**Kick-off: LiFePO4 home battery storage unit, floor-standing**

Our solar installers sell inverters without storage and lose orders to rivals who offer both. We need a battery that stands against a garage or utility-room wall and feeds a separate inverter.

**Energy and power**
- At least 12 kWh usable at 90% depth of discharge.
- 6 kW continuous, down to 45 V. The inverters accept 40 to 60 V.

**Cells (contract signed)**
- Prismatic, 3.2 V, 300 Ah, 5.6 kg, 173.7 x 71.7 x 204.5 mm, with M6 poles and a vent on the top face.
- The supplier asks for 3 kN clamping when new and expects 30 kN of swelling force at end of life. Vents must stay open.

**Space and handling**
- At most 650 mm wide, 1,100 mm high and 320 mm out from the wall, over everything that sticks out.
- At most 160 kg. Two people roll it into place.
- While being moved it should stand free on a 10 degree slope. Once installed it must resist a 200 N pull at its top edge.
- In transport it must survive a 15 g shock front to back, as the shipping test for lithium batteries of this mass asks.

**Surroundings**
- Indoors, 0 to 40 °C, IP21, silent.

**Connections**
- Power cables of 50 mm², jackets 11.5 to 14 mm, plugged and unplugged without tools. A plug offered to the wrong pole must not make contact.
- CAN or RS485 to the inverter by RJ45, two dry contacts, and linking to a second unit.

**Service**
- Fuse and battery management electronics must come out from the front, with the unit in place.

**Business**
- 2,000 units a year.
- Works cost without cells: 900 € or less.

Processes and suppliers are open. Please come back with a layout, the main load cases and a list of what still needs testing.

**Design reasoning**

**1. Sixteen cells, 150 A**

The inverter window fixes the string. Sixteen cells run from 16 x 2.5 = 40 V to 16 x 3.65 = 58.4 V. Seventeen would reach 62 V, and fifteen would fall to 37.5 V. Sixteen give 51.2 V x 300 Ah = 15.36 kWh.

6 kW at 45 V is 133 A, so I rate the current path at 150 A.

**2. Two stacks of eight, poles to the front**

- One stack of sixteen, at 73.7 mm a cell, is 1,179 mm tall. That breaks the 1,100 mm limit before casters or electronics.
- Cells standing upright in two tiers would put the lower tier's poles under the upper tier, out of reach from the front.
- I lay the cells on their backs in two stacks 589 mm high, side by side. Every pole, link and vent faces the front cover. The electronics sit above, between two side pockets for the plugs.

The body is 550 wide, 276 deep and 850 high, on 75 mm casters.

**3. Holding cells that push with 30 kN**

Each stack stands between two folded S235 end plates, 3.04 thick, pulled together by four M8 rods. At end of life each rod carries 7.5 kN, or 205 MPa on 36.6 mm².

A flat plate cannot span the 187 mm between rods: 750 N·m on about 316 mm³ is over 2,000 MPa. So each plate gets two welded ribs of 40 x 20 x 2 tube in S355. If the ribs take everything, each sees 15,000 x (187/4 - 174/8) = 375 N·m on about 1,340 mm³, or 280 MPa of 355.

Foam pads between cells, 2 mm squeezed to 1.5, take up the first swelling. Epoxy-glass sheets insulate cell from cell and from the steel.

In a 15 g shock the eight cells push forward with 8 x 5.6 x 9.81 x 15 = 6.6 kN. Epoxy-glass sheets glued along their sides tie them into one deep beam. A channel over their tops holds it back, with a 30 x 19 window over every 26 x 15 vent.

**4. A cabinet without press tools**

A drawn or stamped cabinet needs large tools, which 2,000 units a year and 900 € cannot carry. I use laser-cut sheet folded on a brake, in four gauges from 1.52 to 2.66. One U forms back and sides. Roof, base and pockets are welded to it, and the weldment is powder-coated. The front cover comes off with ten M4 screws.

**5. Tall, narrow and on wheels**

The casters are 183 apart in depth. The rear mounting plates already end 6 mm inside the back face, so there is little stance left to gain. With the wheels trailing uphill, the lower contact line is about 70 mm from the middle of the cells, which lies 426 mm up. The heavier parts above raise that a little, so on its wheels alone it tips at about 9 degrees. The force at the top edge is then 143 x 9.81 x 70/925, about 106 N.

That misses the brief's 10 degrees, and won't do for standing in a home either. So four outriggers come in the box, two for the front and two for the back, and go in before the unit leaves its pallet. Each is a 25 x 25 x 2 steel tube that slides 110 into one end of a guide, a 30 x 30 x 2 tube welded under the base, where an 8 mm pin holds it. The model shows the guides without the outriggers.

An outrigger's foot stands 100 outside the guide, 218 from the middle of the cells, and 15 above the floor to pass low thresholds. With 2 mm of play the unit leans by 17 in 148, or 6.6 degrees, before two feet carry it. Its centre of mass, about 440 up, is then still 218 x cos 6.6 - 425 x sin 6.6, or 168 mm, inside them. Tipping it takes 143 x 9.81 x 168/925, about 250 N at the top edge. On a 10 degree slope it leans 16.6 degrees in all, and 218 x cos 16.6 - 425 x sin 16.6 leaves 87 mm. On a level floor, wheels that trail outward let it lean further, by 17 in 108 or 9 degrees, before the feet carry it. That leaves 218 x cos 9 - 425 x sin 9, or 149 mm, and about 226 N is then enough to tip it. Half the weight on one foot, 100 mm out, bends the tube to about 60 MPa of 235.

The back pair comes out just before the last push to the wall, while one of the two people holds the unit. The front pair stays in until the wall screws hold. Two brackets on the back turn up and take wall screws 945 mm above the floor. They also hold the back 12 mm off the wall, which the vents need.

On an uneven floor two casters may carry everything, about 73 kg each with the outriggers in. I buy 80 kg casters with brakes. They suffice up to 160 kg in all, which weighing the first unit must confirm.

**6. Carrying 150 A**

- Cell links are aluminium, 38 x 2.28: 150/87 = 1.7 A/mm². Aluminium keeps cost and mass down where there is width. A hump lets them give as the cells swell.
- Bars above the stacks are copper, 25 x 3.04: 150/76 = 2.0 A/mm². They are narrow enough to pass between boards and pockets.
- Two opposed banks of ten MOSFETs switch the minus line. Each carries 15 A and loses 15² x 0.0017 = 0.38 W, about 8 W in all. A contactor would need holding power and would draw an arc.
- A 200 A, 80 V fuse that breaks 10 kA sits in the plus line. I estimate the fault current at 6 kA.

Bars are sleeved, and silicone hoods cover the end poles, the fuse and the minus bolt on the battery's side.

**7. Plugs that fit a 50 mm pocket and only one pole**

A straight plug with a bend of 50 mm² cable behind it would stand far out of the side. A right-angle plug keeps the cable inside the pocket, and only its thumb tab stands 5 mm proud.

Each pole has a ring-shaped key about a circle of 11.4. The minus plug's nose lies inside the circle, the plus plug's outside, and each socket fills the other side. A wrong plug stops 10.2 mm short, with its copper still 1.2 mm from the end of the pin. Ring keys also let a plug turn, so the cable can leave at an angle.

Both sides carry a socket pair, joined by rails, so a second unit can be linked.

**8. Silent cooling**

I estimate 115 W of loss at full current. The cabinet has about 1.7 m² of surface, but the back, 0.5 m² of it, faces the wall 12 mm away. At 7 W/m²K the rest gives a rise of 115/(1.2 x 7), about 14 K, so I leave out the fan. In a 40 °C room that makes about 54 °C inside, and the supplier must say what current the cells allow there. Thirty-six slots of 40 x 4 in the back, half low and half high, let air through and vent gas out.

**Making**

- Cabinet, brackets, end plates, retainers, bridge and terminal links, copper bars: laser and brake.
- Outriggers and their guides: square tube, sawn and drilled, with the feet welded on.
- Cell links (28,000 a year) and sensing tabs (36,000): progressive dies, which these counts repay.
- Sockets, plugs, posts and bezel: injection-moulded, with the copper or brass moulded in where there is any.
- Hoods and cable seals: pressed silicone.
- Pins, contacts, crimp cups, board terminals: turned.
- Separators and cell liners: routed epoxy glass. A laser would leave a charred edge that conducts.
- Bought: cells, casters, fuse, MOSFETs, display, button, jacks, contact bands, fasteners.

**Assembly**

1. Press in nuts and studs, weld the cabinet, coat it.
2. Fit wall brackets, casters and port board.
3. Stack cells, pads and separators. Press to 3 kN, stick on the liners, set the rod nuts.
4. Fit retainer, post, links and sensing board.
5. Lay the cabinet on its back, lower each module in by two eye bolts, and bolt it at foot and head.
6. Fit the electronics plate, risers, socket links, fuse and hoods, then sockets and rails.
7. Fit the bridge link between the stacks last. Until then the string is open. In service it comes out first.
8. Connect the display and earth lead, and close the cover.

**Check against the brief**

| Target | Verdict |
|---|---|
| 12 kWh usable | Met: 15.36 x 0.9 = 13.8 kWh |
| 6 kW at 45 V | To be tested: rated 150 A, or 6.75 kW. The hot spots are the socket pin at its cap groove (150/31 = 4.8 A/mm²) and the copper of the management board |
| 40 to 60 V | Met: 40 to 58.4 V at the cells. The low cut-off must be set higher by the drop between cells and inverter |
| 3 kN clamp, 30 kN swelling | To be tested: ribs 280 MPa of 355, with local peaks at the rod holes |
| Vents open | Met when new: all 16, with 2 mm free round each. A stack at its 2 mm limit of height uses that up at the top cell, and by end of life the rods stretch about 0.5 mm more, so the windows must be made taller |
| 650 x 1,100 x 320 | Met: 598 over the pedals at their widest, 958 over raised brackets, 290 from wall to button once the outriggers are out |
| 160 kg | To be tested: the pieces add up to 143 kg, or 145 with the outriggers in. The switches are still to come, so the first unit must be weighed with all of them on |
| Free on 10 degrees | Met with the outriggers in: past 9 degrees it leans onto them, and at 10 its centre of mass is still 87 mm inside their feet. Missed in the last push, when the back pair is out and it tips at about 9: the buyer must say whether holding it there will do |
| 200 N at the top | Open: pulled at the middle, the brackets reach 190 MPa of 235. Pulled at a corner, one takes 200 x 355/160, or 444 N, instead of about 100, and would bend unless floor friction helps. They must be set further apart and made thicker, and the back sheet round their nuts needs a pull test |
| 15 g | To be tested: alone, the channel over the cells would reach about 1,140 MPa of 355, so the glued side sheets must carry most of the bending. The stress in them and their adhesive must first be worked out, and the channel deepened if they can't |
| 0 to 40 °C, silent | Silent: met, without a fan. Temperatures: to be tested, once the supplier has given the cells' limits at 0 °C and at about 54 °C |
| IP21 | To be tested: vent slots are 4 wide |
| Cables, tool-free plugs | Met: 50 mm², latched. Clamping over 11.5 to 14: to be tested |
| Wrong pole | Met: 1.2 mm clear |
| Signals, second unit | Met: one inverter jack, two link jacks, two dry contacts, second socket pair. One pair feeds the inverter, so two units together may still give only 150 A, and their management boards must hold them to it |
| Front service | Met for fuse and management board, once cover, bridge link, hoods and bars are off. The board must be drawn a few millimetres toward the middle to pass the socket tails. The plate behind them comes out only after the sockets |
| 900 € | Not costed: every piece must be priced before release. Served by brake-formed sheet and aluminium links, but the outriggers add to it, and so will the switches still to come |

Risks that remain: there is no breaker, so isolation rests on MOSFETs and fuse, and their turn-off under a short circuit must be tested. MOSFETs can also fail closed, so before release a hand-operated DC load-break switch must go into the plus line, at a cost in room and money still to be worked out. Plugs may be pulled only when the unit is switched off, yet nothing stops a hand from pulling one at 150 A and being burnt by the arc. By release, a pilot switch at each socket must make the MOSFETs, those of a linked unit too, cut the current before the pin parts, which must be tested on a fast pull with two units linked. The switch's place in the socket and its line to the linked unit are still to be worked out. Without its outriggers, the unit must never be left standing unscrewed from its wall. The model still lacks the outriggers themselves, the load-break switch and the pilot switches.

design.py (build123d, millimetres) builds the pieces and their assembly, and ends with product, the parts list, where each made piece names the folder of its shop programs. Its other words: bodies: what moves as one, the first standing still; joins: how the copies of a body hold; joints: a tree, each at 0 in the pose drawn; after: joints that move first; holds_by: the pair that keeps a setting, or hand, or load; stops: copies that meet at the end of a range; rolls: how it runs on the floor; springs: their two ends; order: each copy with the way it comes from, and how far; show: about six seconds of the product at work; comes_out: pulls right out; along: threaded on before the wire is fixed; yearly: how many are made in a year; spec: the ratings, loads, sizes and flows of such a product; turn: leaves its place by turning; tools: tool points with their payload; harnesses: wires and cables with their ends, holds and runs, cut to length. Part 1 of 4:

FILE: design.py
"""Floor-standing LiFePO4 home battery: 16 cells in series, 51.2 V, 300 Ah, 150 A.

The front cover faces -x. The right side, with the signal ports, faces -y.
"""

from math import atan2, cos, degrees, dist, radians, sin, tan

from build123d import *


RIGHT, LEFT = -1, 1
SIDES = (RIGHT, LEFT)
UP, DOWN, FORE, AFT = (0, 0, 1), (0, 0, -1), (-1, 0, 0), (1, 0, 0)

# Sheet gauges and their inside bend radii
THIN, WALL, MEDIUM, FLOOR, THICK = 1.52, 1.9, 2.28, 2.66, 3.04
BEND = {THIN: 2, WALL: 2, MEDIUM: 2.5, THICK: 3.5}
RELIEF, CORNER_GAP = 2, 0.4
DRAFT_ANGLE = 0.75  # of mouldings, a side
DRAFT = tan(radians(DRAFT_ANGLE))
DRILL_POINT = tan(radians(20))  # of a 140 degree drill
ROOT_R, NOOK_R = 0.8, 0.25  # their inside corners: free ones, and those that another piece sits in

# Fasteners, by thread size
CLEAR = {3: 3.4, 4: 4.5, 6: 6.6, 8: 9}
LOOSE = {3: 4, 4: 5}  # where a pattern spans bends, welds or a wide moulding
CLINCH = {3: (4.2, 6.3, 1.5), 4: (5.4, 7.9, 2), 6: (8.7, 11, 4)}  # shank, body, height
CLINCH_HOLE = {d: sizes[0] for d, sizes in CLINCH.items()}
HEXAGON = {3: (5.5, 2, 2.4), 4: (7, 2.8, 3.2), 6: (10, 4, 5.2), 8: (13, 5.3, 6.8)}  # across flats, head, nut
WASHER = {3: (3.2, 7, 0.5), 4: (4.3, 9, 0.8), 6: (6.4, 12, 1.6), 8: (8.4, 16, 1.6)}  # bore, outside, thickness
CONICAL = {6: (6.1, 12, 1.2), 8: (8.2, 16, 1.4)}  # contact washers, NF E 25-511 Z
LOCK_RING = {3: (5.2, 4.4, 4), 8: (12.2, 10.4, 9.2)}  # of lock nuts: across its root and its top, height over all
WASHER_T, WAVE_T, CONICAL_T = WASHER[8][2], 0.5, CONICAL[8][2]
BOARD_T, BOARD_HOLE = 1.6, 3.2

# Cabinet
DEPTH, WIDTH, BODY_H, CASTER_H = 276, 550, 850, 75
FRONT_X, BACK_X, SIDE_Y, TOP_Z = -DEPTH / 2, DEPTH / 2, WIDTH / 2, CASTER_H + BODY_H
IN_X, IN_Y, FLOOR_Z, CEILING_Z = BACK_X - WALL, SIDE_Y - WALL, CASTER_H + FLOOR, TOP_Z - WALL
SEAM_X, SEAM_GAP = FRONT_X + 32, 0.5
SHELL_R, ROOF_LIP = 4, 10
EAVES_Z = TOP_Z - ROOF_LIP
VENT_SLOT, VENT_PITCH, VENT_COUNT, VENT_ROWS = (40, 4), 10, 9, (160, 210, 810, 860)
POCKET_X, POCKET_H = FRONT_X + 50, 140
POCKET_Z = EAVES_Z - POCKET_H
POCKET_Y = SIDE_Y - 50
POCKET_IN_Y = POCKET_Y - WALL
PORT_SILL_Z = 893
PORTS = ((-4, 24, 10.5), (27, 17, 16.5), (57, 33.5, 16.5))  # x, width, height: dry contacts, inverter RJ45, twin link RJ45
RESET_AT, RESET_D = (14, 898), 4
EARTH_AT = (100, 804)
WALL_TIE_Y, WALL_TIE_Z, WALL_GAP = 80, 895, 12
BRACKET_W, BRACKET_END, BRACKET_KNEE, BRACKET_REACH, BRACKET_SLOT = 50, 13, 20, 50, (20, 9)
BOND_AT, RING_T = (238, 850), 0.8  # studs of the cover's earth lead
STIFFENER_W, STIFFENER_L, STIFFENER_TOP = 56, 536, 105
RAIL_X, RAIL_W, RAIL_BRIM, RAIL_Z = 120, 100, 16, (112, 772)
TONGUE_X, TONGUE_LAP, TONGUE_RETURN, TONGUE_L = FRONT_X + 11, 15, 14, 820
LEDGE_X, LEDGE_Z, LEDGE_L = (-120, -99), CEILING_Z - 6.8, 540
SEAL_X, SEAL_W, SEAL_T = -110, 16, 9.6  # squeezed 29% by the roof and 25% by the cover
SEAL_NOSE, SEAL_RAMP, SEAL_SINK = 5, 9, 1.2
HANGER_Z, HANGER_W, HANGER_L, HANGER_HOOK = 912, 128, 58, 3
LUG_LEG, LUG_H = 26, 90

# Front cover
COVER_R = 16
COVER_SCREW_X, COVER_SCREW_PITCH, COVER_SCREW_L = FRONT_X + 23, 180, 8
MID_Z = CASTER_H + BODY_H / 2
COVER_SCREW_DZ = [k * COVER_SCREW_PITCH for k in range(-2, 3)]
COVER_LINER, COVER_LINER_Z = (440, 550, 0.5), 405

# Casters
CASTER_X = (-76, 107)
CASTER_Y = 235  # a pedal stands 21 beyond the side
CASTER_PLATE, CASTER_HOLES, CASTER_T = (50, 70), (35, 54), 2.5
WHEEL_D, WHEEL_W, AXLE_D = 50, 27, 8
TRAIL = 20
FORK_W, FORK_TOP, RACE_D, RACE_Z, KINGPIN_D = 35, 65, 40, 69, 10
PEDAL_W, PEDAL_PIVOT, PEDAL_PIN, PEDAL_SLOT, SHOE_W, SHOE_T = 38.6, (-30, 57), 5, (17, 4.5), 13, 3
BRAKE_ANGLE = 14

# Guides for the outriggers: square tube, clear of the casters' swing
GUIDE_W, GUIDE_WALL, GUIDE_R, GUIDE_L, GUIDE_Y = 30, 2, 4, 238, 130
GUIDE_PIN_HOLE, GUIDE_PIN_IN = 8.5, 30  # from each end

# Cells: prismatic 280 outline with M6 terminals
CELL_W, CELL_T, CELL_H, POLE_H, POLE_PITCH, POLE_THREAD = 173.7, 71.7, 204.5, 2.7, 123, 9
CELL_R, CELL_VENT = 3, (26, 15)
CELLS = 8  # in each of two modules
SEPARATOR_T, PAD_T, PAD_FITTED, BACK_LINER_T = 0.5, 2, 1.5, 1
CELL_PITCH = CELL_T + SEPARATOR_T + PAD_FITTED

# Modules
MODULE_Y, END_PLATE_W, END_FLANGE, TRAY_RELIEF = 120, 232, 27, 10
CELL_BASE_X = RAIL_X - BACK_LINER_T
CELL_TOP_X, CELL_MID_X = CELL_BASE_X - CELL_H, CELL_BASE_X - CELL_H / 2
POLE_X = CELL_TOP_X - POLE_H
STACK_Z = STIFFENER_TOP + END_FLANGE
CELL_Z = [STACK_Z + SEPARATOR_T + CELL_T / 2 + k * CELL_PITCH for k in range(CELLS)]
STACK_TOP = CELL_Z[-1] + CELL_T / 2 + SEPARATOR_T
STACK_MID = (STACK_Z + STACK_TOP) / 2
LINER_L = 586
ROD_PITCH, ROD_L, ROD_SLEEVE_D, ROD_SLEEVE_T = (106, 187), 630, 12, 1.5
STACK_PLAY = 2  # by so much a clamped stack may be taller or shorter
RIB_W, RIB_H, RIB_WALL, RIB_R, RIB_L, RIB_ACCESS = 40, 20, 2, 4, 218, 22  # rectangular tube
FOOT_X = CASTER_X[0] - STIFFENER_W / 2 - THICK
FOOT_H, FOOT_BOLT_Z, FOOT_BOLT_PITCH = 52, 89, 160
HEAD_H, HEAD_BOLT_Z, HEAD_BOLT_PITCH = 52, STACK_TOP + 40, 60
FACIA_H, EYE_H = 32, 20
RETAINER_PAD = (54, 580, 4)  # squeezed to 3
RETAINER_X, RETAINER_W, RETAINER_LIP, RETAINER_BEND = CELL_TOP_X - 3, 64, 20, 3.5
RETAINER_SCREW_PITCH, TENON_W, TENON_L, TENON_PLAY = 36, 48, 8, 0.1
POST_Y, POST_Z = MODULE_Y - POLE_PITCH / 2, STACK_TOP + 20
VENT_WINDOW = (30, 19)
SENSE_W, SENSE_L, SENSE_STANDOFF = 76, 576, 25
SENSE_X = RETAINER_X - SENSE_STANDOFF
SENSE_HOLES = [(y, z - STACK_MID) for z in (CELL_Z[0] - 24, *(z + 24 for z in CELL_Z[1::2])) for y in (-19, 19)]
TAB_T, TAB_W, TAB_KNEE, TAB_L, TAB_BEND = 0.3, 6, 22.5, 35, 0.6
LEG_W, LEG_L, LEG_SHOULDER, LEG_HOLE = 2, 3, 2, 2.4  # of the tab, through the sensing board
LEG_X = POLE_PITCH / 2 - TAB_L - TAB_T / 2
PROBE_D, PROBE_BARREL, PROBE_LEAD = 4.5, (9, 19), 55
PROBE_HEADER = (32, 42)  # from the sensing board's middle, and above the probe's pole

# Conductors: aluminium 38 x 2.28 and copper 25 x 3.04, for 150 A behind a fuse of 200 A
LINK_W, LINK_END, LINK_HOLE, LINK_R, LINK_KNEE = 38, 13, 7, 4, 22
CELL_HUMP, BRIDGE_HUMP, HUMP_ANGLE = (10, 4), (24, 8), 30  # top, height
BAR_W, JOG_R = 25, (10, 5)
POST_H, POST_D, POST_FOOT, POST_FOOT_T, POST_SCREW_PITCH = 22.5, 22, (50, 24), 3, 38
POST_WALL, POST_TAPER, POST_FOOT_R, SEAT_PROUD = 2.8, 0.4, 6, 1
STUD_COLLAR, STUD_ROOT, STUD_HEX_H, STUD_L, STUD_RUNOUT = 15, 9, 5, 17, 2.5  # stud M8
FUSE_PITCH, FUSE_BLADE, FUSE_TOP = 61, 2, 9  # strip fuse 61
RISER_X, RISER_Z = RETAINER_X - POST_H - MEDIUM, 765
SLEEVE_L, SLEEVE_T, BARE_END = 350, 0.6, 14
HOOD_T, HOOD_SKIRT, BAR_SKIRT, HOOD_GAP, HOOD_GRIP = 1.6, 23, 12, 0.5, 0.5

# Power sockets; heights count from the pocket's wall
SOCKET_X, PLUS_Z, MINUS_Z = -68, 862, 804
FLANGE, FLANGE_T, FLANGE_HOLES = 35, 3, 24
PIN_D, PIN_TIP, SOCKET_BORE, RING_D = 8, 14, 16.8, 23
SOCKET_H, GROOVE_D, RING_Z, BOSS_D, BOSS_L = 19, 20.4, 8, 22, 22
TAIL_D, TAIL_T, TAIL_ROOT, TAIL_HOLE, TAIL_L = 17, 6, 19.5, 36, 47
COLLAR_Z, COLLAR_GROOVE, COLLAR_NECK, TAIL_BORE = -11, (-14, -17), 15, 8.5
CAP_H, CAP_BORE, CAP_DEPTH, CAP_GROOVE, CAP_BARB, CAP_SLIT = 3, 4, 8, (5.9, 7.4), 0.35, 1.6
CAP_PLAY = 0.2  # by so much the seated cap's barbs pass the groove's edge
TAIL_Y = POCKET_Y - TAIL_HOLE
# Pole keys: the minus plug's nose lies inside this circle and the plus plug's outside it, and each socket fills the other side.
# A wrong plug stops 10.2 short at any angle, before its contact meets the pin
PLUS, MINUS = "plus", "minus"
KEY_D, KEY_PLAY, KEY_TOP, KEY_RIB, KEY_RIBS, SOCKET_FLOOR = 11.4, 0.2, 1.7, 1.6, 6, -9

# Plug, about its socket's axis; the barrel lies along x
HEAD_D, HEAD_L, COVER_D, PLUG_L = 27, 31, 29.5, 79
BARREL_Z, HEAD_TOP, NOSE_STEP = 34, 47.5, 41.6
BARREL_AXIS, BARREL_SECTION = Axis((0, 0, BARREL_Z), AFT), Plane.XZ.shift_origin((0, 0, BARREL_Z))
LABEL_X, LABEL_W = (-6, 8), 16
GRIP_GROOVES, GROOVE_W, SPINE_W = (-3, 1.5, 6, 10, 14, 18, 22), 1.8, 2
NOSE_GROOVE, PLUG_WALL, GLAND_BORE, GLAND_FLOOR = -7.5, 2.2, 18.2, 25
SLEEVE_TIP, SLEEVE_LIP, SLEEVE_PLAY = -8.5, 2, 0.15
CONTACT_D, CONTACT_Z, CONTACT_FLAT, BAND_Z, BAND_D = 13, (5, 40.5), 4, (6, 14), 9.2
CONTACT_BORE, CONTACT_FLOOR = PIN_D + 0.2, SOCKET_H + 1
CUP_D, CUP_BORE, CUP_DEPTH, CUP_END, CUP_PEEP = 14, 10, 20, 65, 3  # takes 50 mm2
CUP_TIP, CUP_SPIGOT, BRAZE_BORE, BRAZE_DEPTH, BRAZE_VENT = -2.5, 7.85, 8, 7, 2
FLAT_Z, PEEP_Z = BARREL_Z - CUP_D / 2 - 1.5, CUP_END - CUP_DEPTH + CUP_PEEP
GLAND_D, GLAND_L, O_RING, O_RING_SEAT = 24, 14, (22, 1.5), (HEAD_L + 2.8, HEAD_L + 5)  # thread M24 x 1.5
GLAND_END = HEAD_L + GLAND_L
CABLE_SEAL, CABLE_SQUEEZE, CABLE_WAY = (22.2, 11.2, 11), 1.5, 14.5  # for jackets of 11.5 to 14
COVER_END_T, COVER_MOUTH, COVER_CONE = 1.5, 15.5, 3.5
THRUST_D, THRUST_WALL, THRUST_END = 21.9, 1.7, PLUG_L - COVER_END_T - CABLE_SEAL[2] + CABLE_SQUEEZE
COVER_CREST, COVER_THREAD = HEAD_L + 9, (O_RING_SEAT[1] + 0.3, GLAND_END + 1)
COVER_BAND, COVER_STEP = 7, 0.3
COVER_BORE, COVER_RUNOUT = (22.3, 21.8), 6  # behind the thread's run-out and at the cone
LATCH_PIVOT, LATCH_W, LATCH_FLOOR, LATCH_BACK, LATCH_ANGLE = (-10.9, 25), 6, -8.3, -9.1, 8
HOOK_H, HOOK_LAND, HEEL_H, LATCH_NECK, LATCH_SPINE = 2.2, 0.4, 1.4, (-11.3, 32), -14.7
LATCH_PIN, LATCH_KNURL = (2, 12), (2.2, 2.5)
THUMB_X, THUMB_W, THUMB_TOP, THUMB_RIB, THUMB_RIBS = (-12, -9.6), 10, 55, (0.5, 2), 3  # 5 beyond the cabinet's side
SPRING_D, SPRING_WIRE, SPRING_X, SPRING_Z = 3, 0.4, (LATCH_BACK, -0.6), 44.6
SPRING_FREE, SPRING_COILS = 11.2, 9  # 3.8 N at rest, 7.7 N pressed

# Electronics
BAR_Z = (PLUS_Z + MINUS_Z) / 2
PAD_X, PAD_Y = -5, 150  # where the bars bolt to the fuse and the BMS
PLATE_X, PLATE_W, PLATE_H, PLATE_LIP = PAD_X + POST_H, 436, 150, 12
PLATE_NOTCH, PLATE_SCREWS = (58, 25), (414, 60)
RISER_JOG = PAD_Y - FUSE_PITCH - POST_Y
FUSE_Y = (-PAD_Y + FUSE_PITCH, -PAD_Y)
TERMINAL_Y = (POST_Y - RISER_JOG, PAD_Y)  # B-, P-
BMS_Y, BMS_W, BMS_H, BMS_T, BMS_STANDOFF = 58, 240, 140, 2, 10
BMS_BACK_X = PLATE_X + THIN - BMS_STANDOFF
BMS_FACE_X = BMS_BACK_X - BMS_T
BMS_HOLES = [(y, z) for y in (-56, 44, 172) for z in (-64, 64)] + [(-56, 0), *((y, 22) for y in TERMINAL_Y)]  # y, height over the bars
TERMINAL_D, TERMINAL_SPIGOT, TERMINAL_ROOT, TERMINAL_H = 24, 12, 3, BMS_FACE_X - PAD_X
TERMINAL_HOLE = TERMINAL_SPIGOT + 0.2
TERMINAL_SCREWS, TERMINAL_TAP, TERMINAL_DRILL = (12.8, 12.8), 7.5, (2.5, 9.5)  # M3
SINK_Y, SINK_W, SINK_L, SINK_BASE, SINK_GAP, SINK_HOLES = 93, 70, 130, 5, 3.5, (51, 120)
FIN_T, FIN_H, FINS = 2, 18, 9
FET, FET_PITCH, FET_ROWS = (11.7, 9.9, 2.3), (17, 12), 10  # HSOF-8 package
THERMAL_PAD = (32, 122, 1.5)  # squeezed to 1.2
PORT_BOARD, PORT_BOARD_AT, PORT_HOLES, PORT_STANDOFF = (116, 61), (30, -192), (104, 40), 20
PORT_BOARD_Z = HANGER_Z + THIN - PORT_STANDOFF - BOARD_T
PORT_OVERHANG = POCKET_Y + PORT_BOARD_AT[1] - PORT_BOARD[1] / 2  # jacks and header end flush with the wall, so that their plugs go home
JACK, JACK_PITCH, RELAY_HEADER, RESET_SWITCH = (15.3, 18, 15.3), 16.6, (22.3, 12, 8.6), (7.2, 3.6, 7.4)  # width, depth, height
JACK_PEGS, RESET_STEM = (11.43, 7.62, 3.2), 3.3  # pitch, depth behind the mouth, hole
TIE_MOUNT, TIE_MOUNT_H = 19, 4.5
# Middles of the wire headers on their boards
SENSE_HEADER, PORT_HEADER, DISPLAY_HEADER, BUTTON_HEADER = (0, 281), (-31, 24), (-20, 26), (0, -24)
BMS_HEADERS = {"left": (62, -10), "right": (94, -10), "ports": (88, 62), "display": (58, 62)}

# Display; depths count from the cover's face
BEZEL_D, BEZEL_Z, BEZEL_T, BEZEL_FLANGE, BEZEL_STUDS = 150, TOP_Z - 150, 2.5, 176, 164
SCREEN, SCREEN_UP, WINDOW, LCD = (73, 50), 12, (79, 56, 1), (80, 57, 8)
LCD_FOOT, LCD_FEET, LCD_HEADER = 2.5, (72, 49), (10, 25)
DISPLAY_BOARD, DISPLAY_HOLES, DISPLAY_DEPTH, DISPLAY_BOSS = (110, 68), (100, 58), 11, 6
BOSS_PILOT, WINDOW_GAP, WINDOW_R = (2.2, 2.4), 0.3, 2
BEZEL_RIB, BEZEL_RIB_PITCH, BEZEL_RIB_DEPTH = 1.5, (86, 63), 10.5
BEZEL_HOOP, BEZEL_HOOP_DEPTH, BEZEL_STUD_COUNT = 152, 6.5, 6
LAMP_D, LAMP_RIBS, LAMP_PITCH, LAMP_ROWS = 3, (3.2, 0.4), (100, 12), 4
BUTTON_D, BUTTON_HOLE, BUTTON_L, BUTTON_THREAD, BUTTON_DOWN, BUTTON_TRAVEL = 22, 22.4, 24, 14, 45, 2  # 22 mm device


# Planes, sketches and cuts that many pieces share

def at_x(x):
    """Sketch plane in y and z."""
    return Plane.YZ.offset(x)


def at_y(y):
    """Sketch plane in x and z; it extrudes toward -y."""
    return Plane.XZ.offset(-y)


def at_z(z):
    return Plane.XY.offset(z)


def corners(pitch, centre=(0, 0)):
    return [(centre[0] + i * pitch[0] / 2, centre[1] + j * pitch[1] / 2) for i in SIDES for j in SIDES]


def outline(plane, points):
    """A polygon; a third number rounds that corner."""
    with BuildSketch(plane) as sketch:
        Polygon(*[p[:2] for p in points], align=None)
        for point in points:
            if len(point) == 3:
                fillet(sketch.vertices().sort_by_distance(point[:2])[0], point[2])
    return sketch.sketch


def patch(plane, us, vs, radius=0):
    """A rectangle between two pairs of limits."""
    rounding = (radius,) if radius else ()
    return outline(plane, [(us[i], vs[j], *rounding) for i, j in ((0, 0), (1, 0), (1, 1), (0, 1))])


def folded(plane, path, t, radius=None):
    """Section of bent sheet: one face follows the path, and the metal lies to its left."""
    radius = radius or BEND[t]
    ways = [(Vector(b) - Vector(a)).normalized() for a, b in zip(path, path[1:])]
    near, far = [], []
    for point, before, after in zip(path, [ways[0], *ways], [*ways, ways[-1]]):
        mitre = Vector(point) + Vector(UP).cross(before + after) * t / (1 + before.dot(after))
        turn = before.cross(after).Z
        radii = (radius + t, radius) if turn > 0 else (radius, radius + t)
        near.append((*point, radii[0]) if before != after else point)
        far.append((mitre.X, mitre.Y, radii[1]) if before != after else (mitre.X, mitre.Y))
    return outline(plane, near + far[::-1])


def half_section(points):
    """Radii and heights of a round piece."""
    return outline(Plane.XZ, points)


def holes(plane, spots, d, reach=5):
    """Cuts round holes to both sides of the plane."""
    with BuildSketch(plane) as sketch:
        with Locations(*spots):
            Circle(d / 2)
    extrude(sketch.sketch, reach, both=True, mode=Mode.SUBTRACT)


def slots(plane, spots, size, rotation=0, reach=5):
    """Cuts round-ended slots to both sides of the plane."""
    with BuildSketch(plane) as sketch:
        with Locations(*spots):
            SlotOverall(*size, rotation=rotation)
    extrude(sketch.sketch, reach, both=True, mode=Mode.SUBTRACT)


def drafted(plane, us, vs):
    """A strip that spans us at vs[0], and widens by the draft toward vs[1]."""
    gain = DRAFT * abs(vs[1] - vs[0])
    return outline(plane, [(us[0], vs[0]), (us[1], vs[0]), (us[1] + gain, vs[1]), (us[0] - gain, vs[1])])


def circles(part, r):
    return part.edges().filter_by(GeomType.CIRCLE).filter_by(lambda edge: abs(edge.radius - r) < 0.01)


def flat_sheet(length, width, t, radius=2):
    with BuildPart() as sheet:
        with BuildSketch():
            RectangleRounded(length, width, radius)
        extrude(amount=t)
    return sheet.part


# Cabinet

def make_shell():
    """Back and both sides in one U, notched for the pockets."""
    with BuildPart() as shell:
        path = [(SEAM_X, -SIDE_Y), (BACK_X, -SIDE_Y), (BACK_X, SIDE_Y), (SEAM_X, SIDE_Y)]
        extrude(folded(at_z(CASTER_H), path, WALL, SHELL_R), EAVES_Z - CASTER_H)
        for side in SIDES:
            extrude(patch(at_z(POCKET_Z), (POCKET_X, BACK_X), (side * POCKET_Y, side * SIDE_Y)), POCKET_H, mode=Mode.SUBTRACT)
        # Cooling air and vent gas pass between the back rails
        slots(at_x(BACK_X), [((k - VENT_COUNT // 2) * VENT_PITCH, z) for k in range(VENT_COUNT) for z in VENT_ROWS], VENT_SLOT, 90)
        holes(at_x(BACK_X), WALL_TIE_SPOTS, CLINCH_HOLE[6])
    return shell.part


def make_wall_bracket():
    """Against tipping. It lies turned in while the cabinet is rolled about; turned up, it takes a wall screw above the roof and keeps the vents off the wall."""
    rise = WALL_GAP - WALL
    with BuildPart() as bracket:
        extrude(folded(at_y(0), [(-BRACKET_END, 0), (BRACKET_KNEE, 0), (BRACKET_KNEE + rise, rise), (BRACKET_REACH + BRACKET_END, rise)], WALL), BRACKET_W / 2, both=True)
        ends = bracket.edges().filter_by(Axis.Z).group_by(Axis.X)
        fillet(ends[0] + ends[-1], 6)
        holes(Plane.XY, [(0, 0)], CLEAR[6])
        slots(at_z(rise), [(BRACKET_REACH, 0)], BRACKET_SLOT, 90)
    return bracket.part


def make_roof():
    """Closed top with a drip lip on three sides; it overhangs both pockets."""
    zone = BEND[WALL] + WALL
    root_x, flat_y = BACK_X - zone - RELIEF, SIDE_Y - zone
    with BuildPart() as roof:
        path = [(SIDE_Y, EAVES_Z), (SIDE_Y, TOP_Z), (-SIDE_Y, TOP_Z), (-SIDE_Y, EAVES_Z)]
        extrude(folded(at_x(SEAM_X), path, WALL), BACK_X - SEAM_X)
        extrude(patch(at_z(CEILING_Z), (root_x, BACK_X), (-flat_y, flat_y)), WALL, mode=Mode.SUBTRACT)
        extrude(folded(at_y(0), [(BACK_X, EAVES_Z), (BACK_X, TOP_Z), (root_x, TOP_Z)], WALL), flat_y - RELIEF, both=True)
        extrude(patch(at_x(IN_X), (CORNER_GAP - IN_Y, IN_Y - CORNER_GAP), (EAVES_Z, TOP_Z - zone - RELIEF)), WALL)
    return roof.part


def make_base():
    with BuildPart() as base:
        extrude(outline(at_z(CASTER_H), [(SEAM_X, -IN_Y), (IN_X, -IN_Y, SHELL_R), (IN_X, IN_Y, SHELL_R), (SEAM_X, IN_Y)]), FLOOR)
        holes(at_z(CASTER_H), CASTER_BOLT_SPOTS, CLINCH_HOLE[6])
    return base.part


def pocket():
    """Socket wall with the floor and the front wall folded outward, on the right side."""
    root_x, root_z = POCKET_X + BEND[WALL], POCKET_Z + BEND[WALL]
    with BuildPart() as tray:
        extrude(outline(at_y(-POCKET_IN_Y), [(root_x, root_z), (IN_X, root_z), (IN_X, CEILING_Z, BEND[WALL]), (root_x, CEILING_Z)]), WALL)
        extrude(folded(at_x(root_x), [(-POCKET_Y, root_z + RELIEF), (-POCKET_Y, POCKET_Z), (-IN_Y, POCKET_Z)], WALL), IN_X - root_x)
        fillet(tray.edges().filter_by(Axis.Z).sort_by_distance((IN_X, -IN_Y, POCKET_Z))[0], SHELL_R)
        extrude(folded(at_z(root_z), [(POCKET_X, -IN_Y), (POCKET_X, -POCKET_Y), (root_x + RELIEF, -POCKET_Y)], WALL), CEILING_Z - root_z)
        fillet(tray.edges().filter_by(Axis.X).sort_by_distance((POCKET_X, -IN_Y, CEILING_Z))[0], BEND[WALL])
        # Ears close the corner between floor and front wall
        ear_y = (-IN_Y, -POCKET_Y - BEND[WALL] - RELIEF)
        extrude(patch(at_z(POCKET_Z - WALL), (POCKET_X - WALL, root_x), ear_y), WALL)
        extrude(patch(at_x(POCKET_X - WALL), ear_y, (POCKET_Z + CORNER_GAP, root_z)), WALL)
        for z in (PLUS_Z, MINUS_Z):
            holes(at_y(-POCKET_Y), [(SOCKET_X, z)], BOSS_D + 0.6)
            holes(at_y(-POCKET_Y), corners((FLANGE_HOLES, FLANGE_HOLES), (SOCKET_X, z)), CLINCH_HOLE[3])
    return tray.part


def make_right_pocket():
    with BuildPart() as tray:
        add(pocket())
        for x, width, height in PORTS:
            extrude(patch(at_y(-POCKET_IN_Y), (x - width / 2, x + width / 2), (PORT_SILL_Z, PORT_SILL_Z + height)), WALL, mode=Mode.SUBTRACT)
        holes(at_y(-POCKET_Y), [RESET_AT], RESET_D)
        with BuildSketch(at_y(-POCKET_IN_Y)):  # notches locate the board hanger, and are welded shut and ground flush
            with Locations(*[(PORT_BOARD_AT[0] + i * (HANGER_W - THIN) / 2, CEILING_Z) for i in SIDES]):
                Rectangle(WALL, 2 * HANGER_HOOK)
        extrude(amount=WALL, mode=Mode.SUBTRACT)
    return tray.part


def make_left_pocket():
    with BuildPart() as tray:
        add(pocket())
        mirror(about=Plane.XZ, mode=Mode.REPLACE)
        holes(at_y(POCKET_Y), [EARTH_AT], 6)
        holes(at_x(POCKET_X), [BOND_AT], 4)
    return tray.part


def make_stiffener():
    """Channel over a pair of casters; the modules stand on it and bolt to the front one."""
    half, height = STIFFENER_W / 2, STIFFENER_TOP - FLOOR_Z
    with BuildPart() as channel:
        extrude(folded(at_y(0), [(half, 0), (half, height), (-half, height), (-half, 0)], MEDIUM), STIFFENER_L / 2, both=True)
        holes(at_x(-half), [(y, FOOT_BOLT_Z - FLOOR_Z) for y in FOOT_BOLT_Y], CLINCH_HOLE[6])
    return channel.part


def make_outrigger_guide():
    """Tube under the base. While the unit stands free, an outrigger is pinned into each end."""
    with BuildPart() as guide:
        with BuildSketch(at_x(0)):
            RectangleRounded(GUIDE_W, GUIDE_W, GUIDE_R)
            RectangleRounded(GUIDE_W - 2 * GUIDE_WALL, GUIDE_W - 2 * GUIDE_WALL, GUIDE_R - GUIDE_WALL, mode=Mode.SUBTRACT)
        extrude(amount=GUIDE_L / 2, both=True)
        holes(at_y(0), [(i * (GUIDE_L / 2 - GUIDE_PIN_IN), 0) for i in SIDES], GUIDE_PIN_HOLE, GUIDE_W)
    return guide.part


def make_back_rail():
    """Hat section behind a module."""
    half, brim = RAIL_W / 2 - WALL, RAIL_W / 2 + RAIL_BRIM
    with BuildPart() as rail:
        path = [(IN_X, -brim), (IN_X, -half), (RAIL_X + WALL, -half), (RAIL_X + WALL, half), (IN_X, half), (IN_X, brim)]
        extrude(folded(at_z(RAIL_Z[0]), path, WALL), RAIL_Z[1] - RAIL_Z[0])
        holes(at_x(RAIL_X), [(i * HEAD_BOLT_PITCH / 2, HEAD_BOLT_Z) for i in SIDES], CLINCH_HOLE[6])
    return rail.part


def make_cover_rail():
    """Angle inside a side's front edge; the cover slides over it."""
    with BuildPart() as rail:
        extrude(folded(Plane.XY, [(TONGUE_X, TONGUE_RETURN), (TONGUE_X, 0), (SEAM_X + TONGUE_LAP, 0)], THIN), TONGUE_L / 2, both=True)
        holes(at_y(0), [(COVER_SCREW_X, z) for z in COVER_SCREW_DZ], CLINCH_HOLE[4])
    return rail.part


def make_seal_ledge():
    """Angle under the roof's front edge; it holds the seal beneath the seam."""
    lip, web = LEDGE_X
    with BuildPart() as ledge:
        extrude(folded(at_y(0), [(web, CEILING_Z), (web, LEDGE_Z), (lip, LEDGE_Z)], THIN), LEDGE_L / 2, both=True)
    return ledge.part


def make_cover_seal():
    """Soft sponge profile; the cover's top flange slides up its ramp."""
    half = SEAL_W / 2
    with BuildPart() as seal:
        extrude(outline(at_y(0), [(-half, 0), (half, 0), (half, SEAL_T), (SEAL_RAMP - half, SEAL_T), (-half, SEAL_NOSE)]), LEDGE_L / 2, both=True)
    return seal.part


def make_board_hanger():
    """Channel from which the port board hangs; it butts on the wall that has the ports, and hooks into two notches there."""
    half, height, wall = HANGER_W / 2, CEILING_Z - HANGER_Z, -POCKET_IN_Y - PORT_BOARD_AT[1]
    with BuildPart() as hanger:
        extrude(folded(at_y(wall + HANGER_L), [(-half, height), (-half, 0), (half, 0), (half, height)], THIN), HANGER_L + WALL)
        extrude(patch(at_y(wall), (-half, half), (0, height - HANGER_HOOK)), WALL, mode=Mode.SUBTRACT)
        holes(Plane.XY, corners(PORT_HOLES), CLINCH_HOLE[3])
    return hanger.part


def make_plate_lug():
    """Angle on a pocket's inner face; it carries one end of the electronics plate."""
    with BuildPart() as lug:
        extrude(folded(Plane.XY, [(0, LUG_LEG), (0, 0), (LUG_LEG, 0)], WALL), LUG_H / 2, both=True)
        holes(at_x(0), [(POCKET_IN_Y - PLATE_SCREWS[0] / 2, i * PLATE_SCREWS[1] / 2) for i in SIDES], CLINCH_HOLE[4])
    return lug.part


# Front cover and display

def make_front_cover():
    """Face with rolled side edges, and a flange at top and bottom whose ears fill the corners."""
    edge_x, flat_y, zone = SEAM_X - SEAM_GAP, SIDE_Y - COVER_R, BEND[THIN] + THIN
    inset = THIN + CORNER_GAP
    with BuildPart() as cover:
        path = [(edge_x, SIDE_Y), (FRONT_X, SIDE_Y), (FRONT_X, -SIDE_Y), (edge_x, -SIDE_Y)]
        extrude(folded(at_z(MID_Z), path, THIN, COVER_R - THIN), BODY_H / 2)
        root_z = TOP_Z - zone - 1
        extrude(patch(at_x(FRONT_X), (-flat_y, flat_y), (root_z, TOP_Z)), THIN, mode=Mode.SUBTRACT)
        extrude(folded(at_y(0), [(edge_x, TOP_Z), (FRONT_X, TOP_Z), (FRONT_X, root_z)], THIN), flat_y - RELIEF, both=True)
        with BuildSketch(at_z(TOP_Z - THIN)):
            RectangleRounded(DEPTH - 2 * inset, WIDTH - 2 * inset, COVER_R - inset)
            with Locations((edge_x, 0)):
                Rectangle(edge_x - FRONT_X - zone - 1, WIDTH, align=(Align.MAX, Align.CENTER), mode=Mode.INTERSECT)
        extrude(amount=THIN)
        mirror(about=at_z(MID_Z))
        for side in SIDES:
            holes(at_y(side * SIDE_Y), [(COVER_SCREW_X, MID_Z + z) for z in COVER_SCREW_DZ], LOOSE[4])
        holes(at_x(FRONT_X), [(0, BEZEL_Z)], BEZEL_D + 0.6)
        holes(at_x(FRONT_X), [(y, BEZEL_Z + z) for y, z in BEZEL_STUD_SPOTS], 3)
        holes(at_x(FRONT_X), [BOND_AT], 4)
    return cover.part


def make_cover_liner():
    return flat_sheet(*COVER_LINER, 5)


def bezel_ribs():
    """Four ribs frame the screen, and run down to the hoop."""
    r, tip, depths = (BEZEL_HOOP + BEZEL_RIB) / 2, BEZEL_RIB / 2 - DRAFT * (BEZEL_RIB_DEPTH - BEZEL_T), (BEZEL_RIB_DEPTH, BEZEL_T)
    with BuildPart() as ribs:
        for side in SIDES:
            for plane, middle in ((at_y(0), side * BEZEL_RIB_PITCH[0] / 2), (at_x(0), SCREEN_UP + side * BEZEL_RIB_PITCH[1] / 2)):
                extrude(drafted(plane, (middle - tip, middle + tip), depths), r, both=True)
        revolve(half_section([(0, 0), (r, 0), (r, BEZEL_HOOP_DEPTH - 0.5), (r - 4, BEZEL_RIB_DEPTH), (0, BEZEL_RIB_DEPTH)]), Axis.Z, mode=Mode.INTERSECT)
    return ribs.part


def make_bezel():
    """Round facia, flush in the cover, with a flange, a hoop and ribs behind it."""
    r, hoop, back = BEZEL_D / 2, BEZEL_HOOP / 2, THIN + BEZEL_T
    bosses = corners(DISPLAY_HOLES, (0, SCREEN_UP))
    with BuildPart() as bezel:
        revolve(half_section([(0, 0), (r, 0, 0.8), (r, THIN, NOOK_R), (BEZEL_FLANGE / 2, THIN), (BEZEL_FLANGE / 2, back),
                              (hoop + BEZEL_RIB, back, NOOK_R), (hoop + BEZEL_RIB - 0.1, BEZEL_HOOP_DEPTH), (hoop + 0.1, BEZEL_HOOP_DEPTH), (hoop, back, NOOK_R),
                              (r - 1, back, 1), (r - 1 - THIN, BEZEL_T, 1), (0, BEZEL_T)]), Axis.Z)
        add(bezel_ribs())
        with Locations(*[(x, y, BEZEL_T) for x, y in bosses]):
            Cone(DISPLAY_BOSS / 2, DISPLAY_BOSS / 2 - 0.1, DISPLAY_DEPTH - BEZEL_T, align=(Align.CENTER, Align.CENTER, Align.MIN))
            Cone(BOSS_PILOT[0] / 2, BOSS_PILOT[1] / 2, DISPLAY_DEPTH - BEZEL_T, align=(Align.CENTER, Align.CENTER, Align.MIN), mode=Mode.SUBTRACT)
        fillet(circles(bezel, DISPLAY_BOSS / 2), 0.6)
        with BuildSketch():
            with Locations((0, SCREEN_UP)):
                RectangleRounded(WINDOW[0] + 2 * WINDOW_GAP, WINDOW[1] + 2 * WINDOW_GAP, WINDOW_R + WINDOW_GAP)
        extrude(amount=WINDOW[2], mode=Mode.SUBTRACT)
        fillet(bezel.edges(Select.LAST).group_by(Axis.Z)[-1], NOOK_R)
        with BuildSketch():
            with Locations((0, SCREEN_UP)):
                RectangleRounded(*SCREEN, 1)
        extrude(amount=BEZEL_T, mode=Mode.SUBTRACT)
        holes(Plane.XY, LAMP_SPOTS, LAMP_D)
        holes(Plane.XY, [(0, -BUTTON_DOWN)], BUTTON_HOLE)
        holes(Plane.XY, BEZEL_STUD_SPOTS, LOOSE[3])
    return bezel.part


def make_window():
    return flat_sheet(*WINDOW, WINDOW_R)


def make_display_board():
    with BuildPart() as board:
        add(flat_sheet(*DISPLAY_BOARD, BOARD_T))
        holes(Plane.XY, corners(DISPLAY_HOLES), BOARD_HOLE)
    return board.part


def make_lcd():
    """It stands off the board on four feet and on its row of nine pins."""
    width, height, depth = LCD
    with BuildPart() as lcd:
        add(flat_sheet(width, height, depth - LCD_FOOT, 0.5))
        with BuildSketch(at_z(depth)):
            with Locations(*corners(LCD_FEET)):
                Circle(LCD_FOOT)
            with Locations(LCD_HEADER):
                Rectangle(9 * 2.54, 2.54)
        extrude(amount=-LCD_FOOT)
    return lcd.part


def make_light_pipe():
    """Four ribs under its head bite into the bezel."""
    with BuildPart() as pipe:
        revolve(half_section([(0, -0.5), (1.9, -0.5, 0.3), (1.9, 0), (LAMP_D / 2, 0), (LAMP_D / 2, BEZEL_T), (LAMP_D / 2 - 0.1, 9.5), (0, 9.5)]), Axis.Z)
        with BuildSketch():
            for rotation in (0, 90):
                SlotOverall(*LAMP_RIBS, rotation=rotation)
        extrude(amount=BEZEL_T)
    return pipe.part


def make_button_body():
    r = BUTTON_D / 2
    with BuildPart() as body:
        revolve(half_section([(0, 4.5), (8.55, 4.5), (8.55, -1.5), (11.5, -1.5), (12.5, -0.5), (12.5, 0), (r, 0), (r, BUTTON_THREAD), (9, BUTTON_THREAD),
                              (9, BUTTON_L), (0, BUTTON_L)]), Axis.Z)
    return body.part


def make_button_cap():
    with BuildPart() as cap:
        revolve(half_section([(0, -1.5), (8.5, -1.5, 0.5), (8.5, 4.5 - BUTTON_TRAVEL), (0, 4.5 - BUTTON_TRAVEL)]), Axis.Z)
    return cap.part


# Casters, about the swivel axis on the floor

def make_caster_plate():
    under, head = CASTER_H - CASTER_T, FORK_TOP - CASTER_T - 0.05
    with BuildPart() as plate:
        with BuildSketch(at_z(under)):
            RectangleRounded(*CASTER_PLATE, 6)
        extrude(amount=CASTER_T)
        revolve(half_section([(0, under), (RACE_D / 2, under), (RACE_D / 2, RACE_Z, 1.5), (KINGPIN_D / 2, RACE_Z),
                              (KINGPIN_D / 2, head), (8, head), (8, head - 2, 1), (0, head - 2)]), Axis.Z)
        holes(at_z(under), corners(CASTER_HOLES), CLEAR[6])
    return plate.part


def make_caster_fork():
    axle = (-TRAIL, WHEEL_D / 2)
    with BuildPart() as fork:
        extrude(outline(at_x(0), [(17, FORK_TOP), (-36, FORK_TOP), (-36, 52), (-28, 18, 6), (-13, 18, 6), (17, 56, 6)]), FORK_W / 2, both=True)
        extrude(patch(at_y(0), (CASTER_T - FORK_W / 2, FORK_W / 2 - CASTER_T), (0, FORK_TOP - CASTER_T), 1), 40, both=True, mode=Mode.SUBTRACT)
        revolve(half_section([(0, FORK_TOP), (FORK_W / 2 - 1, FORK_TOP), (RACE_D / 2, RACE_Z - 1.5), (RACE_D / 2, RACE_Z), (0, RACE_Z)]), Axis.Z)
        holes(at_z(FORK_TOP), [(0, 0)], KINGPIN_D + 0.1)
        with Locations(Plane((0, *axle), z_dir=AFT)):
            Cylinder(AXLE_D / 2, FORK_W)
        with Locations(*[Plane((side * FORK_W / 2, *axle), z_dir=(side, 0, 0)) for side in SIDES]):
            Cone(6, 3.5, 3.5, align=(Align.CENTER, Align.CENTER, Align.MIN))
        with Locations(Plane((0, *PEDAL_PIVOT), z_dir=AFT)):
            Cylinder(PEDAL_PIN / 2, PEDAL_W)
    return fork.part


def make_caster_wheel():
    r, half, hub, bore = WHEEL_D / 2, WHEEL_W / 2, FORK_W / 2 - CASTER_T - 0.2, AXLE_D / 2 + 0.05
    side = [(bore, hub), (8, hub), (9, half - 3), (13.5, half - 3), (14.5, half), (r, half, 9.5)]
    with BuildPart() as wheel:
        revolve(half_section(side + [(p[0], -p[1], *p[2:]) for p in side[::-1]]), Axis.Z)
    return wheel.part


def make_caster_pedal():
    """Tread plate with two cheeks, and the shoe that meets the wheel when it is trodden down."""
    reach, pivot = (WHEEL_D + SHOE_T) / 2, Vector(PEDAL_PIVOT)
    on_tread = Vector(-TRAIL - reach * cos(radians(5)), WHEEL_D / 2 + reach * sin(radians(5)))
    root, tip = Vector(-44, 60), pivot + (on_tread - pivot).rotate(Axis.Z, -BRAKE_ANGLE)
    with BuildPart() as pedal:
        extrude(outline(at_x(0), [(-25, 62, 4), (-46, 62, 6), (-61, 47, 4), (-61, 42), (-52, 42), (-25, 52, 4)]), PEDAL_W / 2, both=True)
        hollow = [(-20, 63), (-36, 63), (-36, 60), (-45, 60, 4), (-59, 46, 2), (-59, 40), (-20, 40)]
        extrude(outline(at_x(0), hollow), FORK_W / 2 + 0.2, both=True, mode=Mode.SUBTRACT)
        slots(at_y(-55), [(0, 52)], PEDAL_SLOT, reach=8)
        with BuildSketch(at_x(0)):
            with Locations((root + tip) / 2):
                SlotCenterToCenter(dist(root, tip), SHOE_T, rotation=degrees(atan2((root - tip).Y, (root - tip).X)))
        extrude(amount=SHOE_W / 2, both=True)
        holes(at_x(0), [PEDAL_PIVOT], PEDAL_PIN + 0.1, PEDAL_W)
    return pedal.part


# Cell modules

def make_cell():
    """Standing on its base; plus is the pole toward +x."""
    poles = [(i * POLE_PITCH / 2, 0) for i in SIDES]
    with BuildPart() as cell:
        add(flat_sheet(CELL_W, CELL_T, CELL_H, CELL_R))
        with BuildSketch(at_z(CELL_H)):
            with Locations(*poles):
                RectangleRounded(28, 28, 6)
        extrude(amount=1)
        with BuildSketch(at_z(CELL_H)):
            with Locations(*poles):
                Circle(10)
        extrude(amount=POLE_H)
        holes(at_z(CELL_H + POLE_H), poles, 6, POLE_THREAD)
        slots(at_z(CELL_H), [(0, 0)], CELL_VENT, reach=0.8)
    return cell.part


def make_separator():
    return flat_sheet(CELL_H, CELL_W, SEPARATOR_T, CELL_R)


def make_cell_pad():
    return flat_sheet(CELL_H - 8, CELL_W - 8, PAD_T, CELL_R)


def make_side_liner():
    return flat_sheet(CELL_H, LINER_L, SEPARATOR_T, CELL_R)


def make_back_liner():
    return flat_sheet(CELL_W, LINER_L, BACK_LINER_T, CELL_R)


def end_plate(front_x, front_h, back_h):
    """Tray with its web on z = 0 and four flanges turned up, away from the cells; a wide round relief lies where two bends meet."""
    zone, half, length = BEND[THICK] + THICK, END_PLATE_W / 2, RAIL_X - front_x
    inset = zone + TRAY_RELIEF
    with BuildPart() as plate:
        extrude(folded(at_y(0), [(front_x, front_h), (front_x, 0), (RAIL_X, 0), (RAIL_X, back_h)], THICK), half - inset, both=True)
        extrude(folded(at_x(front_x + inset), [(-half, END_FLANGE), (-half, 0), (half, 0), (half, END_FLANGE)], THICK), length - 2 * inset)
        nooks = corners((length - 2 * inset, END_PLATE_W - 2 * inset), (front_x + length / 2, 0))
        fillet([plate.edges().filter_by(Axis.Z).sort_by_distance(nook)[0] for nook in nooks], TRAY_RELIEF - 0.5)
        holes(Plane.XY, corners(ROD_PITCH, (CELL_MID_X, 0)), CLEAR[8])
        holes(at_x(front_x), [(0, EYE_H)], CLINCH_HOLE[6])  # for the hoist's eye bolt
    return plate.part


def make_lower_end_plate():
    """It lies flanges down; the long one is the module's foot. A slot takes the retainer's tenon."""
    slot_x, slot_y = RETAINER_X - MEDIUM - TENON_PLAY, TENON_W / 2 + TENON_PLAY
    with BuildPart() as plate:
        add(end_plate(FOOT_X, FOOT_H, END_FLANGE))
        holes(at_x(FOOT_X), [(i * FOOT_BOLT_PITCH / 2, STACK_Z - FOOT_BOLT_Z) for i in SIDES], LINK_HOLE)
        extrude(patch(Plane.XY, (slot_x, slot_x + THICK), (-slot_y, slot_y)), THICK, mode=Mode.SUBTRACT)
    return plate.part


def make_upper_end_plate():
    """Its back flange bolts to the rail through slots; its facia takes the terminal post on either side."""
    with BuildPart() as plate:
        add(end_plate(RETAINER_X, FACIA_H, HEAD_H))
        slots(at_x(RAIL_X), [(i * HEAD_BOLT_PITCH / 2, HEAD_BOLT_Z - STACK_TOP) for i in SIDES], (11, CLEAR[6]), 90)
        holes(at_x(RETAINER_X), [((i * POLE_PITCH + j * POST_SCREW_PITCH) / 2, POST_Z - STACK_TOP) for i in SIDES for j in SIDES], CLINCH_HOLE[4])
        holes(at_x(RETAINER_X), [(i * RETAINER_SCREW_PITCH / 2, EYE_H) for i in SIDES], CLINCH_HOLE[6])
    return plate.part


def make_end_plate_rib():
    """Tube from rod to rod, with the nuts sunk in it. A stack is clamped at 3 kN when new, and swells to 30 kN by the end of its life."""
    rods = [(0, i * ROD_PITCH[1] / 2) for i in SIDES]
    with BuildPart() as rib:
        with BuildSketch(at_y(0)):
            with Locations((0, RIB_H / 2)):
                RectangleRounded(RIB_W, RIB_H, RIB_R)
                RectangleRounded(RIB_W - 2 * RIB_WALL, RIB_H - 2 * RIB_WALL, RIB_R - RIB_WALL, mode=Mode.SUBTRACT)
        extrude(amount=RIB_L / 2, both=True)
        holes(Plane.XY, rods, CLEAR[8])
        holes(at_z(RIB_H), rods, RIB_ACCESS)
    return rib.part


def make_rod_sleeve():
    """It insulates a tie rod and keeps the cells from shifting sideways. It is as short as the liners, so the nuts set the clamp."""
    return ring(ROD_SLEEVE_D - 2 * ROD_SLEEVE_T, ROD_SLEEVE_D, LINER_L)


def make_retainer():
    """Channel over the cell tops, open above each vent, with a tenon below and two bolts above."""
    half, lip_x = RETAINER_W / 2, RETAINER_X - RETAINER_LIP
    with BuildPart() as channel:
        section = [(lip_x, -half), (RETAINER_X, -half), (RETAINER_X, half), (lip_x, half)]
        extrude(folded(at_z(STACK_Z), section, MEDIUM, RETAINER_BEND), STACK_TOP + FACIA_H - STACK_Z)
        tip = STACK_Z - TENON_L
        extrude(outline(at_x(RETAINER_X), [(-TENON_W / 2, STACK_Z), (-TENON_W / 2, tip, 3), (TENON_W / 2, tip, 3), (TENON_W / 2, STACK_Z)]), -MEDIUM)
        slots(at_x(RETAINER_X), [(0, z) for z in CELL_Z], VENT_WINDOW)
        holes(at_x(RETAINER_X), [(y, STACK_MID + z) for y, z in SENSE_HOLES], CLINCH_HOLE[3])
        slots(at_x(RETAINER_X), [(i * RETAINER_SCREW_PITCH / 2, STACK_TOP + EYE_H) for i in (0, *SIDES)], (CLEAR[6] + 2 * STACK_PLAY, CLEAR[6]), 90)
    return channel.part


def make_retainer_pad():
    with BuildPart() as pad:
        add(flat_sheet(*RETAINER_PAD))
        slots(Plane.XY, [(0, z - STACK_MID) for z in CELL_Z], VENT_WINDOW)
    return pad.part


def make_sensing_board(side):
    """Nine fused taps and the headers of two probes; right and left boards are mirrored."""
    with BuildPart() as board:
        add(flat_sheet(SENSE_W, SENSE_L, BOARD_T))
        slots(Plane.XY, [(0, z - STACK_MID) for z in CELL_Z], VENT_WINDOW)
        holes(Plane.XY, SENSE_HOLES, BOARD_HOLE)
        holes(Plane.XY, [((side if inner else -side) * LEG_X, CELL_Z[k] - STACK_MID) for k, inner in SENSED], LEG_HOLE)
    return board.part


def make_sensing_tab():
    """Nickel strip from under a pole screw over the sensing board's edge; its leg is soldered through the board.

    The slotted eye takes the stack's tolerance, and the tall crank sways as the cells breathe.
    """
    rise = POLE_X - MEDIUM - SENSE_X + BOARD_T
    with BuildPart() as tab:
        extrude(folded(at_y(0), [(0, 0), (TAB_KNEE, 0), (TAB_KNEE, rise), (TAB_L - LEG_SHOULDER, rise)], TAB_T, TAB_BEND), TAB_W / 2, both=True)
        extrude(folded(at_y(0), [(TAB_L - LEG_SHOULDER, rise), (TAB_L, rise), (TAB_L, rise - LEG_L)], TAB_T, TAB_BEND), LEG_W / 2, both=True)
        with BuildSketch():
            SlotCenterToCenter(2 * STACK_PLAY, WASHER[6][1], rotation=90)
        extrude(amount=TAB_T)
        slots(Plane.XY, [(0, 0)], (WASHER[6][0] + 2 * STACK_PLAY, WASHER[6][0]), 90)
    return tab.part

def make_temperature_probe():
    """Thermistor potted in the barrel of a ring lug, which lies under a pole screw."""
    start, end = PROBE_BARREL
    with BuildPart() as probe:
        with BuildSketch():
            Circle(WASHER[6][1] / 2)
            Rectangle(end, PROBE_D, align=(Align.MIN, Align.CENTER))
            Circle(WASHER[6][0] / 2, mode=Mode.SUBTRACT)
        extrude(amount=RING_T)
        with BuildSketch(at_x(start)):
            with Locations((0, (PROBE_D + RING_T) / 2)):
                Circle(PROBE_D / 2)
        extrude(amount=end - start)
    return probe.part


def humped_link(pitch, crest, height):
    """Aluminium strap between two poles; the hump gives as the cells swell."""
    end, top = pitch / 2 + LINK_END, crest / 2
    foot = top + height / tan(radians(HUMP_ANGLE))
    with BuildPart() as link:
        extrude(folded(at_y(0), [(-end, 0), (-foot, 0), (-top, height), (top, height), (foot, 0), (end, 0)], MEDIUM), LINK_W / 2, both=True)
        ends = link.edges().filter_by(Axis.Z).group_by(Axis.X)
        fillet(ends[0] + ends[-1], LINK_R)
        holes(Plane.XY, [(i * pitch / 2, 0) for i in SIDES], LINK_HOLE)
    return link.part


def make_cell_link():
    return humped_link(CELL_PITCH, *CELL_HUMP)


def make_bridge_link():
    return humped_link(2 * POST_Y, *BRIDGE_HUMP)


def make_terminal_link():
    """From the top cell's free pole up to the post."""
    run, rise = POST_Z - CELL_Z[-1], POLE_X - RETAINER_X + POST_H
    with BuildPart() as link:
        extrude(folded(at_y(0), [(-LINK_END, 0), (LINK_KNEE, 0), (LINK_KNEE, rise), (run + LINK_END, rise)], MEDIUM), LINK_W / 2, both=True)
        ends = link.edges().filter_by(Axis.Z).group_by(Axis.X)
        fillet(ends[0] + ends[-1], LINK_R)
        holes(Plane.XY, [(0, 0)], LINK_HOLE)
        holes(at_z(rise), [(run, 0)], CLEAR[8])
    return link.part


def make_post_stud():
    """Stud M8 on a round seat; the hexagon under it is keyed and anchored in the post."""
    r, root, tip = STUD_COLLAR / 2, POST_H - STUD_ROOT, POST_H + STUD_L
    with BuildPart() as stud:
        revolve(half_section([(0, root), (r - 0.1, root), (r - 0.1, POST_H, 0.3), (4, POST_H, 0.3), (4, tip - 0.8), (3.2, tip), (0, tip)]), Axis.Z)
        with BuildSketch(at_z(root)):
            RegularPolygon(r, 6, major_radius=False)
        extrude(amount=STUD_HEX_H)
    return stud.part
